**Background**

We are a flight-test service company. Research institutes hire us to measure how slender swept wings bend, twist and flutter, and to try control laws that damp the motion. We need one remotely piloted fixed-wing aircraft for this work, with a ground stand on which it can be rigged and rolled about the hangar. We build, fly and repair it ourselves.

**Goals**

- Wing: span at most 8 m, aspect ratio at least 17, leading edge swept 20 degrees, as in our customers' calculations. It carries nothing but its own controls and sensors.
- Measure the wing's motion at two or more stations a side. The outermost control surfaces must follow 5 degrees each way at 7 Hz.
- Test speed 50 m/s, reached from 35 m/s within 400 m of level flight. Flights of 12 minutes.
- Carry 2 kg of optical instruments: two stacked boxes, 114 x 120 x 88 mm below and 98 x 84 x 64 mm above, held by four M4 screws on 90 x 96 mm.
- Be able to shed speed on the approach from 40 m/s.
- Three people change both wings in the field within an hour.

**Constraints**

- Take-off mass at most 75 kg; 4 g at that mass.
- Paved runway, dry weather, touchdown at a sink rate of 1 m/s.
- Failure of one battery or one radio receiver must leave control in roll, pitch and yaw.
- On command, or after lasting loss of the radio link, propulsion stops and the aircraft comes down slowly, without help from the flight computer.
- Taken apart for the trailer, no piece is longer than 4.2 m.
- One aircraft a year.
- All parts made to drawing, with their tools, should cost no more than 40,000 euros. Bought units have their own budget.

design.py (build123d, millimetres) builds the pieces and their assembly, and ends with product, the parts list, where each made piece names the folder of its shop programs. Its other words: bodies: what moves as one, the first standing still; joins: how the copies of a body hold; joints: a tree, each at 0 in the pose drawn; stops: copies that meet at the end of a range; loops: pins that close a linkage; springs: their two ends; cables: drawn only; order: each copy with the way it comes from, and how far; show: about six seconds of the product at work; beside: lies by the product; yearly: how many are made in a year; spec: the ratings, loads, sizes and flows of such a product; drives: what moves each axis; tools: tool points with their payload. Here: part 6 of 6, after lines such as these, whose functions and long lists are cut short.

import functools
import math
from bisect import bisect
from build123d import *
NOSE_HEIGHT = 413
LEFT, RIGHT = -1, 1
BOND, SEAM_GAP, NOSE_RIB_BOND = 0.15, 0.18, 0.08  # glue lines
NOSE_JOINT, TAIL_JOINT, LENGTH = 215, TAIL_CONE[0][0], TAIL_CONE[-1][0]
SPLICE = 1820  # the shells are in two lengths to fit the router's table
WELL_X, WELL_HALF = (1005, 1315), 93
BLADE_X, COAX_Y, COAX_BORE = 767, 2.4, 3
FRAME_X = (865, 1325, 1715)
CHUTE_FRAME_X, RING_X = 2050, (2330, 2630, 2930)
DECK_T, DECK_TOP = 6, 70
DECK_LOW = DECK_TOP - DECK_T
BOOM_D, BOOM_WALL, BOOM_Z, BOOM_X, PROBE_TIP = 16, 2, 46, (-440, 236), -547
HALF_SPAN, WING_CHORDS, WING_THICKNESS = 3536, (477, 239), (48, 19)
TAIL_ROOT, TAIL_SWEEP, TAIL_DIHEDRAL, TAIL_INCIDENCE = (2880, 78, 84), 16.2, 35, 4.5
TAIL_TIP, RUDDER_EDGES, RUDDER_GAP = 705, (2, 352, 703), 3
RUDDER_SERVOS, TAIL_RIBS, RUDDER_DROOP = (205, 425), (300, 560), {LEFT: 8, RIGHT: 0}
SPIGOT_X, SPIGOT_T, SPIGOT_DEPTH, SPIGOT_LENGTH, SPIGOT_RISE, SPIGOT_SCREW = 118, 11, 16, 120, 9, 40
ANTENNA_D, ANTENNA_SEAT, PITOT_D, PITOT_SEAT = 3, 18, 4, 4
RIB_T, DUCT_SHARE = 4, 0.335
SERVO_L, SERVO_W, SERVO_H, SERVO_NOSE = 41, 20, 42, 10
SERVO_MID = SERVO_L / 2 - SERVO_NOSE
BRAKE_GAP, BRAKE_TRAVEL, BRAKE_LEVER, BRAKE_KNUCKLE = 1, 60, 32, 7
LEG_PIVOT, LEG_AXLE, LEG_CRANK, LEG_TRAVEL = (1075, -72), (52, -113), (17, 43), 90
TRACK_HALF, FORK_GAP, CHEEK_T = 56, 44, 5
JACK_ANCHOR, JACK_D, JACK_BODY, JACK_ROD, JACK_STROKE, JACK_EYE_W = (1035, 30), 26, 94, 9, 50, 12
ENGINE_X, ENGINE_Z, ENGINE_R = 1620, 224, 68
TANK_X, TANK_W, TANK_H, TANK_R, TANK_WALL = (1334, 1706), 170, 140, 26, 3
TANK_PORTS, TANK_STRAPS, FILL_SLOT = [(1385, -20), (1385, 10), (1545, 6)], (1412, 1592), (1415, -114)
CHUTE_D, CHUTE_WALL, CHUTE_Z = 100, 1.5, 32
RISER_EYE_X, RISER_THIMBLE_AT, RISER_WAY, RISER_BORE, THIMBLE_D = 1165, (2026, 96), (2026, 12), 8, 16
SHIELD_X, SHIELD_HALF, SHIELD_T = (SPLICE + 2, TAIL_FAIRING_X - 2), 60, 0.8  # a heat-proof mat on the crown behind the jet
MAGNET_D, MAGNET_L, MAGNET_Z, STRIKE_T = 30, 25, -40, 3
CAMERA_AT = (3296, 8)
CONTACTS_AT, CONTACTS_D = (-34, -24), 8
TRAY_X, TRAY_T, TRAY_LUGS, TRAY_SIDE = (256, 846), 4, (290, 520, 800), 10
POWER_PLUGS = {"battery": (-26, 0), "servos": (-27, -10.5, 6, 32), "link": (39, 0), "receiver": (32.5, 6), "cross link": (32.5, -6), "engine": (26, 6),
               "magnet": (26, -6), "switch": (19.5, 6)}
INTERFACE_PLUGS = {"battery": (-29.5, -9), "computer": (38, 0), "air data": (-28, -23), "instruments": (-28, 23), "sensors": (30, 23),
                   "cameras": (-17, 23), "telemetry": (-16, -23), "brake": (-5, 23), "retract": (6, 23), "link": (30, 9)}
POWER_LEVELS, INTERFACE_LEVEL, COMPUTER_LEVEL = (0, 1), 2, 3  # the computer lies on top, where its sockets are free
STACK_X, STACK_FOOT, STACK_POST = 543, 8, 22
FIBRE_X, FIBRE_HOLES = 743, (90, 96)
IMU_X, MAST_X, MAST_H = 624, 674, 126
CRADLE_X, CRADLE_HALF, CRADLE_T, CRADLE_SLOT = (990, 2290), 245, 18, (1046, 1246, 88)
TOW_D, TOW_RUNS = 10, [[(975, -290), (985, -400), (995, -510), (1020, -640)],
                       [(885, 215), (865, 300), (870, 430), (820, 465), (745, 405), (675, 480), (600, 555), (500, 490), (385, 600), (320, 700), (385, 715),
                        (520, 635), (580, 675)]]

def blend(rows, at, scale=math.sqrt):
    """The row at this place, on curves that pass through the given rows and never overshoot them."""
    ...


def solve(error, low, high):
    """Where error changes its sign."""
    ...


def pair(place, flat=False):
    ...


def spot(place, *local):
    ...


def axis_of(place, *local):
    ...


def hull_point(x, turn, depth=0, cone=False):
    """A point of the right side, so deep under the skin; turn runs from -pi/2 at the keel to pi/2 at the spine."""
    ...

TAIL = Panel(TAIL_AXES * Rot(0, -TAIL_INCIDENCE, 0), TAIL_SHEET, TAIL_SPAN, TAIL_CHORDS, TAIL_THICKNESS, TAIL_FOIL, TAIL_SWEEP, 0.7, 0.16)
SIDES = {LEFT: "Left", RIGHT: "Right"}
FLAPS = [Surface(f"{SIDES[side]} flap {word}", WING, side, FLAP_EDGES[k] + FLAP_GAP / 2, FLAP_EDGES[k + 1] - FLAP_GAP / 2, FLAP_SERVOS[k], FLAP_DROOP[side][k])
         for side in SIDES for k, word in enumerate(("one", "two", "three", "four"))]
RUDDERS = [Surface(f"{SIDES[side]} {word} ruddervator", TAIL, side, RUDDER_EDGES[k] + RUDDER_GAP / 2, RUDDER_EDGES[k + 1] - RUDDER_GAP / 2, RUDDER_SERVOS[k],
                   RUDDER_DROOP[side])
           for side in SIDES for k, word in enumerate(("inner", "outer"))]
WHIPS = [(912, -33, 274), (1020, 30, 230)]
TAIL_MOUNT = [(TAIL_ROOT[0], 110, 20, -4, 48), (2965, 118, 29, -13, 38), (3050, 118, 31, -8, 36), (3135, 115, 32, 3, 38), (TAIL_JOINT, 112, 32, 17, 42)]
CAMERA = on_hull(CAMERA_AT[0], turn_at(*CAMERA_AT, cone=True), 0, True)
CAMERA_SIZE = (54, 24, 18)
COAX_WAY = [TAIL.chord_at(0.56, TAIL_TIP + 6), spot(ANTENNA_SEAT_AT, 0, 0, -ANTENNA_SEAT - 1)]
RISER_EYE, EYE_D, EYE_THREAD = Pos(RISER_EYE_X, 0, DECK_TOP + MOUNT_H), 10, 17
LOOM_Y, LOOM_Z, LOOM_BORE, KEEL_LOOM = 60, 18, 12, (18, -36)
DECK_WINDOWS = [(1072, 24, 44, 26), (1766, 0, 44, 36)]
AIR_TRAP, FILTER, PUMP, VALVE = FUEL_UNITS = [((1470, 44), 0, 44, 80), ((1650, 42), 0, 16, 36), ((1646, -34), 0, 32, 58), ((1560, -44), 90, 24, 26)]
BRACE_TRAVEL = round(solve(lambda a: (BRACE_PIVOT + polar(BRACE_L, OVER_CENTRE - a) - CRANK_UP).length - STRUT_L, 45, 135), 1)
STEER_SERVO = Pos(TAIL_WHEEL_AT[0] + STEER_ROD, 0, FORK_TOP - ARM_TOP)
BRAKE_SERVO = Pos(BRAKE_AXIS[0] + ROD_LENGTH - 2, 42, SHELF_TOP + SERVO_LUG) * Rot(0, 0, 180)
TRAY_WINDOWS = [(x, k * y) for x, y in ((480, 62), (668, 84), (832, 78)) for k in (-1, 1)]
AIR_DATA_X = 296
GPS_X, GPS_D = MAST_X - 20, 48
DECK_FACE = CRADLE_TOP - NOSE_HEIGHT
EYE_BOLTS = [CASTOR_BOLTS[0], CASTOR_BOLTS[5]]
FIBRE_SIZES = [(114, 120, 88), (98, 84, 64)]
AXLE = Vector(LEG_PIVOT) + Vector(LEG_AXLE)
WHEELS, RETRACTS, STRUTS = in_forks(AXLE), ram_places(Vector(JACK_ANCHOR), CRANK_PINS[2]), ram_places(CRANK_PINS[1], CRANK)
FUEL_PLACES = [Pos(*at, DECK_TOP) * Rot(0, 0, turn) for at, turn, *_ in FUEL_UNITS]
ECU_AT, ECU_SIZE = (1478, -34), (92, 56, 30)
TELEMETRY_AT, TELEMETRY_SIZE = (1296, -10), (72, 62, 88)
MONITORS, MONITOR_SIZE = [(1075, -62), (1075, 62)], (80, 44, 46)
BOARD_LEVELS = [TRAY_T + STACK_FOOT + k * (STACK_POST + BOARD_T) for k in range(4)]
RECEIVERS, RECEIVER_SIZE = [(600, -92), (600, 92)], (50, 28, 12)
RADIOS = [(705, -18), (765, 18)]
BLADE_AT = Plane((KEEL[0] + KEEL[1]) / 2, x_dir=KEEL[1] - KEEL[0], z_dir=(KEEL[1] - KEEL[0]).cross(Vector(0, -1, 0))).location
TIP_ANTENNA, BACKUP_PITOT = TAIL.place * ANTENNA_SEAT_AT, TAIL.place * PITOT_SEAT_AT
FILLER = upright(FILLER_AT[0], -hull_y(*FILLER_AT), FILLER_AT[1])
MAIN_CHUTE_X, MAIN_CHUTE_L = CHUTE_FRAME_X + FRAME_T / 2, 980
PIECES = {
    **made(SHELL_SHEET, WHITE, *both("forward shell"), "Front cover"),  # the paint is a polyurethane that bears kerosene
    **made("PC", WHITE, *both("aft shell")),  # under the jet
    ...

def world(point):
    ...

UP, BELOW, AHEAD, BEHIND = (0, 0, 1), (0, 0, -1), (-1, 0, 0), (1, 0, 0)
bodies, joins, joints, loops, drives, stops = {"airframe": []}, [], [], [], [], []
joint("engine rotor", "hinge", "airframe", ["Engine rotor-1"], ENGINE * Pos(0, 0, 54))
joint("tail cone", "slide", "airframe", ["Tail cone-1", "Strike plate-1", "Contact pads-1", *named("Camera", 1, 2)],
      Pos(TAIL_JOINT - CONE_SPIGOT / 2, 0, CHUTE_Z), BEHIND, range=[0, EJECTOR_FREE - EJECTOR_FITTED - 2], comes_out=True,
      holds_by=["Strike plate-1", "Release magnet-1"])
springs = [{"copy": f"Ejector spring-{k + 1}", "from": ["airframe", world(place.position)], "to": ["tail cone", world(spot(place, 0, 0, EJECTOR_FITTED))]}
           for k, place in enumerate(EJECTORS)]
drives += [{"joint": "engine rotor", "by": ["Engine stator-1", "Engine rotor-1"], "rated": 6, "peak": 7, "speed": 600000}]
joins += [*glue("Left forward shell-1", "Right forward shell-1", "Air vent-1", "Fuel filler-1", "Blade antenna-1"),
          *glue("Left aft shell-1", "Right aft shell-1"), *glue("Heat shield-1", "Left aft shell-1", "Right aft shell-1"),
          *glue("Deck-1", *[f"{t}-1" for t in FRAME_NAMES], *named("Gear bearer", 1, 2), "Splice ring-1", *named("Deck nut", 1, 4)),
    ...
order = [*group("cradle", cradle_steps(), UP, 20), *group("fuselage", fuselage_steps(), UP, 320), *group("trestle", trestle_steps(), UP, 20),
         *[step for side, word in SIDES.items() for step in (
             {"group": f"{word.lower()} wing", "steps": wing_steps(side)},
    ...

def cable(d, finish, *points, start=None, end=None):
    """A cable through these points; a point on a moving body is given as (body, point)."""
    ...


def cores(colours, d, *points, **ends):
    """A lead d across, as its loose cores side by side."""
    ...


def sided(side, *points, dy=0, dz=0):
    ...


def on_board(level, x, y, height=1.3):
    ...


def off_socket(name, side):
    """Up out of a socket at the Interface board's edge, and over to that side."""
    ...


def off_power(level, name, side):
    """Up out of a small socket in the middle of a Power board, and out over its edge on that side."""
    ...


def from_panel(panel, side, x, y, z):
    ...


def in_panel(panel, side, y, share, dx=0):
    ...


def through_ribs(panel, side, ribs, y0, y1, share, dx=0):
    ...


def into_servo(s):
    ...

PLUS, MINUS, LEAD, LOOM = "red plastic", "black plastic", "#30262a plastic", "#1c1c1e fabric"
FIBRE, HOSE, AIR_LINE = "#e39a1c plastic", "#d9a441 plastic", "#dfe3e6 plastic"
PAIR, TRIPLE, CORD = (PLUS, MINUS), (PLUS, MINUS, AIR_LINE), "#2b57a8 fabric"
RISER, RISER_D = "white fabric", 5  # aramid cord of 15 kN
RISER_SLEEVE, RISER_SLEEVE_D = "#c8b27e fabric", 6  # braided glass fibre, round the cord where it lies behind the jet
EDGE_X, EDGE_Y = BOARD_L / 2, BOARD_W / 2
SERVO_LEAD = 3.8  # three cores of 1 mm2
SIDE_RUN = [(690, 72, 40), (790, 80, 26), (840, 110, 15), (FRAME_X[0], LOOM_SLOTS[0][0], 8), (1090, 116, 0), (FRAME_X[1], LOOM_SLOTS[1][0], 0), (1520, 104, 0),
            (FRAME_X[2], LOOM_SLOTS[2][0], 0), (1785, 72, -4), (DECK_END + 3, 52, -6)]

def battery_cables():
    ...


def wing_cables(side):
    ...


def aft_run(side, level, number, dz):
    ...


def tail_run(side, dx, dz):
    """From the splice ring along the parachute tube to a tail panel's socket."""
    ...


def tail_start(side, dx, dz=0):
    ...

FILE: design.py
def tail_cables(side):
    out = []
    for k, s in enumerate(t for t in RUDDERS if t.side == side):
        ribs = through_ribs(TAIL, side, TAIL_RIBS, 0, s.hatch.position.Y, DUCT_SHARE)
        past = [in_panel(TAIL, side, RUDDER_SERVOS[0] - 50, 0.27), in_panel(TAIL, side, RUDDER_SERVOS[0] + 10, 0.25)] if k else []
        clear = [from_panel(TAIL, side, SPIGOT_X + 24, SPIGOT_LENGTH - 10, 0)] if k else []
        out += cores(TRIPLE, SERVO_LEAD, *aft_run(side, k, 2, 4 * k), *tail_run(side, 3.2 - 3.2 * k, 4 * k - 0.5), start=(0, side, 0))
        out += cores(TRIPLE, SERVO_LEAD, *tail_start(side, 3.2 - 3.2 * k), *clear, *past, *ribs, *into_servo(s))
    x, y, z = BRAKE_SERVO.position
    keel = lambda dz: sided(side, (1940, 22, -30), *[(s, *KEEL_LOOM) for s in (CHUTE_FRAME_X, *RING_X)], dz=dz)
    magnet = cores(PAIR, 3, *off_power(side == RIGHT, "magnet", side), *sided(side, (620, 50, 40), *SIDE_RUN, dz=-12), *keel(-2),
                   *sided(side, (3000, 26, -34), (3110, 26, -34)), (TAIL_JOINT - MAGNET_L, side * 5, MAGNET_Z), start=UP, end=BEHIND)
    out += cores(TRIPLE, SERVO_LEAD, *aft_run(side, 1, 3, -4), *sided(side, (1905, y, 6), (x + SERVO_NOSE - SERVO_L, y, z - SERVO_H + 6)), start=(0, side, 0),
                 end=BEHIND) + magnet
    if side == RIGHT:
        boom = tail_run(side, -0.5, -4)
        panel = [*tail_start(side, -3), spot(TAIL.place, SPIGOT_X + 20, SPIGOT_LENGTH - 10, 3),
                 *[in_panel(TAIL, side, y, 0.21) for y in (RUDDER_SERVOS[0] - 40, RUDDER_SERVOS[0] + 20)],
                 *through_ribs(TAIL, side, TAIL_RIBS[:1], 0, TAIL_TIP, DUCT_SHARE, -4),
                 *[in_panel(TAIL, side, y, 0.6) for y in (RUDDER_SERVOS[1] - 70, RUDDER_SERVOS[1] + 20)],
                 *through_ribs(TAIL, side, TAIL_RIBS[1:], 0, TAIL_TIP, 0.585)]
        channel = [spot(TAIL.place, *p) for p in COAX_WAY]
        return out + [*cores(TRIPLE, SERVO_LEAD, *aft_run(side, 0, 3, -8), *keel(2), (3000, 28, -29), (3075, 26, -32),
                             spot(STEER_SERVO, SERVO_MID + 8, SERVO_W / 2, -5), start=(0, side, 0), end=(0, -1, 0)),
                      cable(2.5, AIR_LINE, (AIR_DATA_X + 34, 20, 30), (360, 72, 20), (560, 74, 22), *sided(side, *SIDE_RUN, dz=7.5), *boom, start=BEHIND),
                      cable(2.5, AIR_LINE, *panel, in_panel(TAIL, side, TAIL_TIP - 14, 0.42), spot(BACKUP_PITOT, 0, 0, -PITOT_SEAT)),
                      cable(1.2, MINUS, (RECEIVERS[1][0] + RECEIVER_SIZE[0] / 2, RECEIVERS[1][1], 10), *sided(side, *SIDE_RUN, dz=9.6),
                            *[p + Vector(1, -1.8, 0.4) for p in boom], start=BEHIND),
                      cable(1.2, MINUS, *[p + Vector(1, -1.8, 0.4) for p in panel], in_panel(TAIL, side, TAIL_TIP - 24, 0.45),
                            channel[0] - (channel[1] - channel[0]) * 0.2, *channel)]
    cameras, on_cone = [spot(p, 0, 0, 1 - CAMERA_SIZE[2]) for p in pair(CAMERA)], lambda *points: [("tail cone", p) for p in points]
    return out + [*cores(PAIR, 2.5, *off_socket("cameras", RIGHT), (598, 36, 70), (604, 0, 62), (612, -40, 56), *sided(side, *SIDE_RUN, dz=7.5),
                         *tail_run(side, 0, -4)[:len(RING_X) + 2], (3080, -46, -18), (TAIL_JOINT - 8, *CONTACTS_AT), start=UP, end=BEHIND),
                  *cores(PAIR, 2.5, *on_cone((TAIL_JOINT + 5, *CONTACTS_AT), (CAMERA_AT[0] - 30, -14, -10), (CAMERA_AT[0] - 6, -22, CAMERA_AT[1]),
                                            cameras[0]), start=BEHIND, end=axis_of(pair(CAMERA)[0], 0, 0, 1)),
                  *cores(PAIR, 2.5, *on_cone(*[p + Vector(0, 0, 2.5) for p in cameras]), start=axis_of(pair(CAMERA)[0], 0, 0, -1),
                         end=axis_of(CAMERA, 0, 0, 1))]


def gear_cables(side):
    word, run = SIDES[side].lower(), [(600, 62, 46), (690, 66, 10), (805, 66, 10), (FRAME_X[0], 44, 24)]
    motor = spot(RETRACTS[side == RIGHT], 26, -side * JACK_D / 2, 0)
    return [*cores(PAIR, 3, *off_socket("retract", side), *sided(side, (568, 56, 66), *run, (905, 18, 34), (975, 16, 36)), (f"{word} retract", motor),
                   start=UP, end=(0, side, 0)),
            *cores(PAIR, 2.5, *off_socket("brake", side), *sided(side, (560, 60, 64), *run, dz=4), *sided(side, (905, 14, 24), (1000, 14, 0), (1066, 16, -48)),
                   *[(f"{word} leg", p) for p in sided(side, (LEG_PIVOT[0] + 18, 18, LEG_PIVOT[1] - 4), (AXLE.X + 18, 22, AXLE.Y + 34),
                                                       (AXLE.X + 21, TRACK_HALF - FORK_GAP / 2, AXLE.Y + 8))], start=UP, end=(0, side, 0))]


def engine_cables():
    fill, feed, vent = (Vector(x, y, DECK_LOW + 18) for x, y in TANK_PORTS)
    trap, filter_, pump, valve = ([spot(p, k * (length / 2 + 10), 0, d / 2 + 2) for k in (-1, 1)] for p, (*_, d, length) in zip(FUEL_PLACES, FUEL_UNITS))
    clunk = Vector(TANK_X[1] - 70, 0, DECK_LOW - TANK_H + TANK_WALL + 4)
    ecu = lambda y, z: Vector(ECU_AT[0] + ECU_SIZE[0] / 2, y, z)
    inlet = lambda dx: Vector(ENGINE_X + 34 + dx, -ENGINE_R - 2, ENGINE_Z - 23)
    return [cable(5, HOSE, spot(FILLER, 0, 0, -14), (1492, -96, 48), (1450, -112, 48), (*FILL_SLOT, DECK_LOW + 3), (1396, -98, 92), (1388, -50, 112), fill,
                  start=(0, 1, 0), end=BELOW),
            cable(6, HOSE, feed - Vector(0, 0, 26), (1430, 6, -30), (1540, 0, clunk.Z + 4), clunk, start=BELOW, end=BEHIND),
            cable(7, "brass", clunk, clunk + Vector(40, 0, 0)),  # the weighted pick-up that follows the fuel
            cable(6, HOSE, feed, (1380, 26, 108), (1394, 46, 104), trap[0], start=UP, end=BEHIND),
            cable(6, HOSE, trap[1], (1570, 46, 92), filter_[0], start=BEHIND, end=BEHIND),
            cable(6, HOSE, filter_[1], (1718, 4, 92), pump[1], start=BEHIND, end=AHEAD),
            cable(4, HOSE, pump[0], (1590, -20, 90), (1573, -6, 87), valve[1], start=AHEAD, end=(0, -1, 0)),
            cable(4, HOSE, valve[0], (1586, -84, 92), (1664, -78, 110), (1682, -76, 148), (1662, -72, 178), inlet(4), start=(0, -1, 0), end=UP),
            cable(4, HOSE, vent, (1525, 8, 110), (1420, 14, 124), (1340, 42, 114), (1200, 42, 142), (1120, 26, 126), (*DECK_WINDOWS[0][:2], DECK_TOP),
                  (1052, 0, -40), (WELL_X[0] + 24, 0, -128), start=UP),
            cable(5, LOOM, ecu(-54, 90), (1560, -62, 110), (1660, -66, 120), (1676, -68, 150), (1654, -71, 176), inlet(-3), start=BEHIND, end=UP),
            *cores(PAIR, 3, ecu(-22, 94), (1560, -26, 110), (1620, -34, 118), (*PUMP[0], DECK_TOP + PUMP[2] + 2), start=BEHIND, end=BELOW),
            *cores(PAIR, 3, ecu(-40, 84), spot(FUEL_PLACES[3], 0, VALVE[2] / 2, 14), start=BEHIND, end=BEHIND),
            *[cable(3, LEAD, *off_power(level, "engine", LEFT),
                    *sided(LEFT, (612, 54, 46), (690, 67, 56), (810, 70, 72), (900, 22, 128), (975, 14, 140), (1120, 22, 136), (1200, 40, 136), (1260, 52, 116),
                           (1350, 62, 98), (ECU_AT[0] - ECU_SIZE[0] / 2, 54, 84), dz=4 * level), start=UP, end=BEHIND) for level in POWER_LEVELS]]

def bay_cables():
    x0, unit_x = BOOM_X[0] + 20, TELEMETRY_AT[0] - TELEMETRY_SIZE[0] / 2
    out = []
    for k in range(5):
        y, z = 3.6 * math.sin(math.radians(72 * (k - 2))), BOOM_Z + 3.6 * math.cos(math.radians(72 * (k - 2)))
        out.append(cable(2.5, AIR_LINE, (x0, y, z), (BOOM_X[1] - 6, y, z), (BOOM_X[1] + 4, y, z), (254, 5 * (k - 2), 72), (268, 8 * (k - 2), 94),
                         (AIR_DATA_X - 16, 9 * (k - 2), TRAY_T + 78), end=BELOW))
    usb = lambda y, z: on_board(COMPUTER_LEVEL, EDGE_X - 0.5, y, z)
    for side, level, (rx, ry), (x, y), whip, (mx, my) in zip(SIDES, POWER_LEVELS, RECEIVERS, RADIOS, WHIPS, MONITORS):
        link = on_board(level, *POWER_PLUGS["link"], 6.5), on_board(INTERFACE_LEVEL, INTERFACE_PLUGS["link"][0], side * INTERFACE_PLUGS["link"][1], 6.5)
        out += [*cores(TRIPLE, 2.5, (rx - RECEIVER_SIZE[0] / 2, ry, 10), (562, side * 84, 18), (572, side * 62, BOARD_LEVELS[level] + 20),
                       *off_power(level, "receiver", side)[::-1], start=AHEAD, end=BELOW),
                cable(3, AIR_LINE, link[0], link[0] + Vector(8, side * 4, 10), (STACK_X + EDGE_X + 12 - 4 * level, side * 14, link[1].Z - 4),
                      link[1] + Vector(12, side * 6, 10), link[1], start=UP, end=BELOW),
                cable(4, LEAD, *off_socket("sensors", side), *sided(side, (610, 48, 76), (690, 76, 64), (810, 84, 75), (900, 68, 108), (965, 55, 142),
                                                                    (1010, 52, 122), (mx - MONITOR_SIZE[0] / 2, 50, 102)), start=UP, end=BEHIND),
                cable(3, LEAD, (x - 29, y, -6), (660, side * 50, -16), Vector(*TRAY_WINDOWS[2 + level], 0), (650, side * 66, 60), (622, side * 10 + 1, 90),
                      usb(1, 4 + 7 * level), start=AHEAD, end=AHEAD),
                cable(2.5, MINUS, (x + 29, y, -6), (835, y, -10), (FRAME_X[0] + 6, whip[1] / 2, 10), (*whip[:2], DECK_LOW), start=BEHIND, end=UP),
                cable(4, LEAD, (mx + MONITOR_SIZE[0] / 2, my, 104), (1184, side * 50, 136), (unit_x, TELEMETRY_AT[1] + side * 18, 118), start=BEHIND,
                      end=BEHIND)]
    low, high = (on_board(level, *POWER_PLUGS["cross link"], 6.5) for level in POWER_LEVELS)
    return out + [cable(3, AIR_LINE, low, low + Vector(8, -12, 10), (STACK_X + EDGE_X + 7, -22, high.Z - 4), high + Vector(8, -12, 10), high, start=UP, end=BELOW),
                  cable(4, AIR_LINE, (AIR_DATA_X + 34, -18, 34), (352, -52, 28), (385, -72, 26), (480, -62, 62), *off_socket("air data", LEFT)[::-1],
                        start=BEHIND, end=BELOW),
                  cable(4, AIR_LINE, on_board(COMPUTER_LEVEL, -10, 24.5, 8), on_board(COMPUTER_LEVEL, 14, 36, 18), on_board(COMPUTER_LEVEL, EDGE_X + 2, 34, -2),
                        on_board(INTERFACE_LEVEL, EDGE_X, 10, 16), on_board(INTERFACE_LEVEL, *INTERFACE_PLUGS["computer"], 7), start=UP, end=BELOW),
                  cable(3, AIR_LINE, usb(19, 4), (624, 19, 82), (IMU_X + 8, 16, TRAY_T + 40), start=BEHIND, end=BELOW),
                  cable(5, "#3a6ea8 plastic", usb(-17, 7), (630, -20, 88), (FIBRE_X - FIBRE_SIZES[0][0] / 2, -34, 76), start=BEHIND, end=BEHIND),
                  cable(4, LEAD, *off_socket("telemetry", LEFT), (610, -60, 80), (690, -67, 67), (810, -70, 84), (900, -14, 128), (975, -6, 140), (1120, -14, 137),
                        (1200, -22, 138), (unit_x, TELEMETRY_AT[1], 134), start=UP, end=BEHIND),
                  cable(2.5, MINUS, (GPS_X, GPS_D / 2, TRAY_T + MAST_H + 4), (GPS_X + 4, 38, 112), (660, 20, 60), (IMU_X + 21, 12, 30), start=(0, 1, 0),
                        end=AHEAD),
                  *cores(PAIR, 3, *off_socket("instruments", RIGHT), (540, 52, 76), (600, 44, 66), (655, 38, 58), (FIBRE_X - FIBRE_SIZES[0][0] / 2, 36, 60),
                         start=UP, end=BEHIND),
                  cable(2, MINUS, (RADIOS[1][0] - 10, RADIOS[1][1] - 8, -12), (BLADE_X - 4, 2, -70), (BLADE_X, -COAX_Y, -115),
                        (BLADE_X, -COAX_Y, BLADE_AT.position.Z), start=BELOW, end=BELOW),
                  cable(3, LEAD, (unit_x + TELEMETRY_SIZE[0], -30, 96), (1385, -38, 90), (ECU_AT[0] - ECU_SIZE[0] / 2, -36, 86))]


def riser(first, last, *points, **ends):
    """A leg of the parachute's riser; from the first to the last of these points it runs in its sleeve."""
    line = cable(RISER_D, RISER, *points, **ends)
    at = line["through"]
    bare = [{**line, "through": part} for part in (at[:first + 1], at[last:]) if len(part) > 1]
    return [*bare, {"d": RISER_SLEEVE_D, "finish": RISER_SLEEVE, "through": at[first:last + 1]}]


def parachute_lines():
    """The cone draws the drogue, and the drogue the main canopy. Its riser lies outside, taped along the spine, and peels off to a bridle
    whose legs hold the wing mount and the keel, so that the aircraft hangs level under its centre of gravity."""
    joint_x, top, (x, z) = MAIN_CHUTE_X + MAIN_CHUTE_L, CHUTE_Z + CHUTE_D / 2 - CHUTE_WALL - RISER_D / 2, RISER_THIMBLE_AT
    on_shell = lambda x, y: hull_point(x, solve(lambda a: hull_point(x, a).Y - y, 0, math.pi / 2), -BOND - SHIELD_T - RISER_SLEEVE_D / 2 - 0.3)
    crown = [(s, 0, blend(TAIL_MOUNT, s)[0] + RISER_SLEEVE_D / 2 + 0.3) for s in (TAIL_JOINT - 8, 3135, 3050, 2965, TAIL_ROOT[0])]
    fork, eye = on_shell(x + 40, RISER_WAY[1] + 14), spot(RISER_EYE, 0, 0, 3.2 * EYE_D)
    return [*riser(4, 13, (joint_x - 4, 0, top - 2), (TAIL_JOINT - 20, 0, top), (TAIL_JOINT + 4, 0, top + 6), (TAIL_JOINT + 4, 0, crown[0][2] - 6), *crown,
                  (2795, 8, 107.5), (2705, 16, 102), on_shell(2590, 26), on_shell(2330, 32), fork),
            *riser(0, 4, fork, on_shell(x + 14, RISER_WAY[1]) + Vector(0, 0, 6), *[on_shell(*RISER_WAY) + Vector(0, 0, dz) for dz in (3, -2, -8)],
                  (x, RISER_WAY[1] - 3, z + 3), (x, 0, z), end=(0, -1, 0)),
            *riser(0, 2, fork, on_shell(1930, 52), on_shell(SPLICE + 4, 84), (1700, 92, 112), (1500, 84, 116), (1350, 46, 140), (1240, 30, 172),
                  eye + Vector(4, 14, 4), eye, end=(0, -1, 0)),
            cable(3, CORD, (joint_x - 8, 0, CHUTE_Z - 42.5), (joint_x + 8, 0, CHUTE_Z - 42.5)),
            cable(3, CORD, (TAIL_JOINT, 0, CHUTE_Z + 16), ("tail cone", (TAIL_JOINT + 8, 0, CHUTE_Z + 8)), ("tail cone", (TAIL_JOINT + 3, 0, CHUTE_Z)),
                  start=BEHIND, end=AHEAD)]


def tow_lines():
    floor, eyes = TOW_D / 2 - NOSE_HEIGHT, [Vector(x, y, DECK_FACE + 18) for x, y in EYE_BOLTS]
    return [cable(TOW_D, CORD, eye, (CRADLE_X[0] - 12, eye.Y, DECK_FACE - 2), (CRADLE_X[0] - 22, eye.Y, floor + 70), *[(x, y, floor) for x, y in run], start=AHEAD)
            for eye, run in zip(eyes, TOW_RUNS)]


# Supply rails
#   7.4 V A: Servo battery-1, 60 A, through the master switch of Power board-1: flaps one and three, inner ruddervators, tail wheel steering.
#   7.4 V B: Servo battery-2, 60 A, through the master switch of Power board-2: flaps two and four, outer ruddervators, airbrakes.
#     Each servo takes 6.5 A stalled and about 1 A in flight, and has its own 7 A fuse, latching 8.5 A plug and lead of 1 mm2, which drops
#     0.7 V at most. Either rail alone leaves symmetrical control. Each also feeds its board's processor, one receiver, and the release magnet.
#   11.1 V system: System battery-1, 30 A, through the safety switch and a 10 A fuse on the Interface board: retracts (H-bridge), wheel brakes
#     (MOSFET), and, behind a fuse of their own, air data computer, interrogators, telemetry unit, and the cameras, whose lead crosses to the
#     tail cone on spring contacts. The aircraft flies, and can be stopped, without this rail.
#   5 V, 3 A: the Interface board's converter, 2.4 A in all: flight computer with inertial unit and radios, servo monitors, wing sensors.
#   11.1 V engine: System battery-2, through the 30 A Engine fuse: engine controller, and from it starter motor, igniter, fuel pump and fuel valve.
# Signals
#   Each Power board's processor makes its own servo pulses. It hears one receiver, the other over the cross link, and the flight computer over
#   its link; it follows the autopilot only while the pilot's switch allows it and the computer's frames keep coming, and else the pilot.
#   Throttle: a pulse from Power board-1 to the engine controller's throttle input. Gear up, gear down and brakes: three lines from either Power board.
#   The six sensors of a wing share one CAN bus with its servo monitor. Both wings and the telemetry unit, which reads the engine controller, meet
#   at the Interface board's CAN controller, and so reach the flight computer. Four optical cords go to each wing's gratings; the interrogators
#   report by Ethernet, the inertial unit and the radios by USB.
#   Wing leads pass a servo monitor and the root plug, tail leads run beside the tank and the parachute tube. The signal wires on which
#   the ruddervators' and airbrakes' servos report branch into the wing looms, to each monitor's other three channels.
# Stop circuit
#   The engine runs only while Power board-1 sends throttle pulses and Power board-2 holds its run contact shut. Termination, loss of both links,
#   a dead rail or a processor's watchdog ends either: the pump stops and the valve springs shut. On termination or a lasting loss of both links
#   each Power board fires the release magnet by itself, from its own battery and over its own lead; the flight computer has no part in it.
#   The engine controller latches every stop until its battery is unplugged, so a link or a rail that comes back restarts nothing.
#   The key switch in the fuselage's right side cuts the system rail and both servo rails, and with them the engine.
cables = [*battery_cables(), *engine_cables(), *bay_cables(), *parachute_lines(), *tow_lines(),
          *[c for side in SIDES for c in wing_cables(side) + tail_cables(side) + gear_cables(side)]]


def flight(roll=0, pitch=0, yaw=0, flaps=0, flutter=0, brakes=0, gear=0):
    """Joint values for these stick positions, in degrees."""
    move = {}
    for s in FLAPS:
        number = FLAPS.index(s) % 4
        move[s.name.lower()] = (flaps, flaps / 2 - s.side * roll, -s.side * roll, flutter)[number] - s.droop
    for s in RUDDERS:
        move[s.name.lower()] = -pitch + s.side * yaw - s.droop
    for word in ("left", "right"):
        move.update({f"{word} airbrake": brakes, f"{word} brace": gear, f"{word} shock": 0})
    return {**move, "tail wheel steering": yaw}


# A sortie: control check and engine start, take-off flap, gear up, flutter damping with the outer flaps, approach.
SORTIE = [(flight(roll=24, yaw=24), 0.7), (flight(roll=-24, yaw=-24), 0.9), (flight(pitch=20, flaps=20), 0.7), (flight(gear=BRACE_TRAVEL), 1.4),
          *[(flight(gear=BRACE_TRAVEL, flutter=a), 0.3) for a in (22, -22, 14, -8)], (flight(pitch=-12, flaps=24, brakes=BRAKE_TRAVEL), 1.6)]

product = {
    "name": "FLEXOP flutter research aircraft",
    "yearly": 1,
    "pieces": PIECES,
    "bodies": bodies,
    "joins": joins,
    "joints": joints,
    "loops": loops,
    "stops": stops,
    "springs": springs,
    "drives": drives,
    "tools": [{"on": "Equipment tray-1", "at": world((FIBRE_X, 0, TRAY_T)), "payload_kg": 2}],
    "beside": ["Front cover-1", "Wing cover-1", "Tank cover-1", "Engine cover-1",
               "Trestle leaf-1", "Trestle cross leaf-1", "Trestle top-1", "Trestle felt-1"],
    "cables": cables,
    "order": order,
    "show": [{"move": {**move, "engine rotor": 360 * (k + 1)}, "seconds": seconds} for k, (move, seconds) in enumerate(SORTIE)],
    # 65 kg at take-off less 7 kg of fuel, an estimated 15 kg of cradle, and 3 kg of trestle
    "spec": {"grams": 76000, "size": [LENGTH - PROBE_TIP, 2 * HALF_SPAN, None], "volts": 11.1},
}
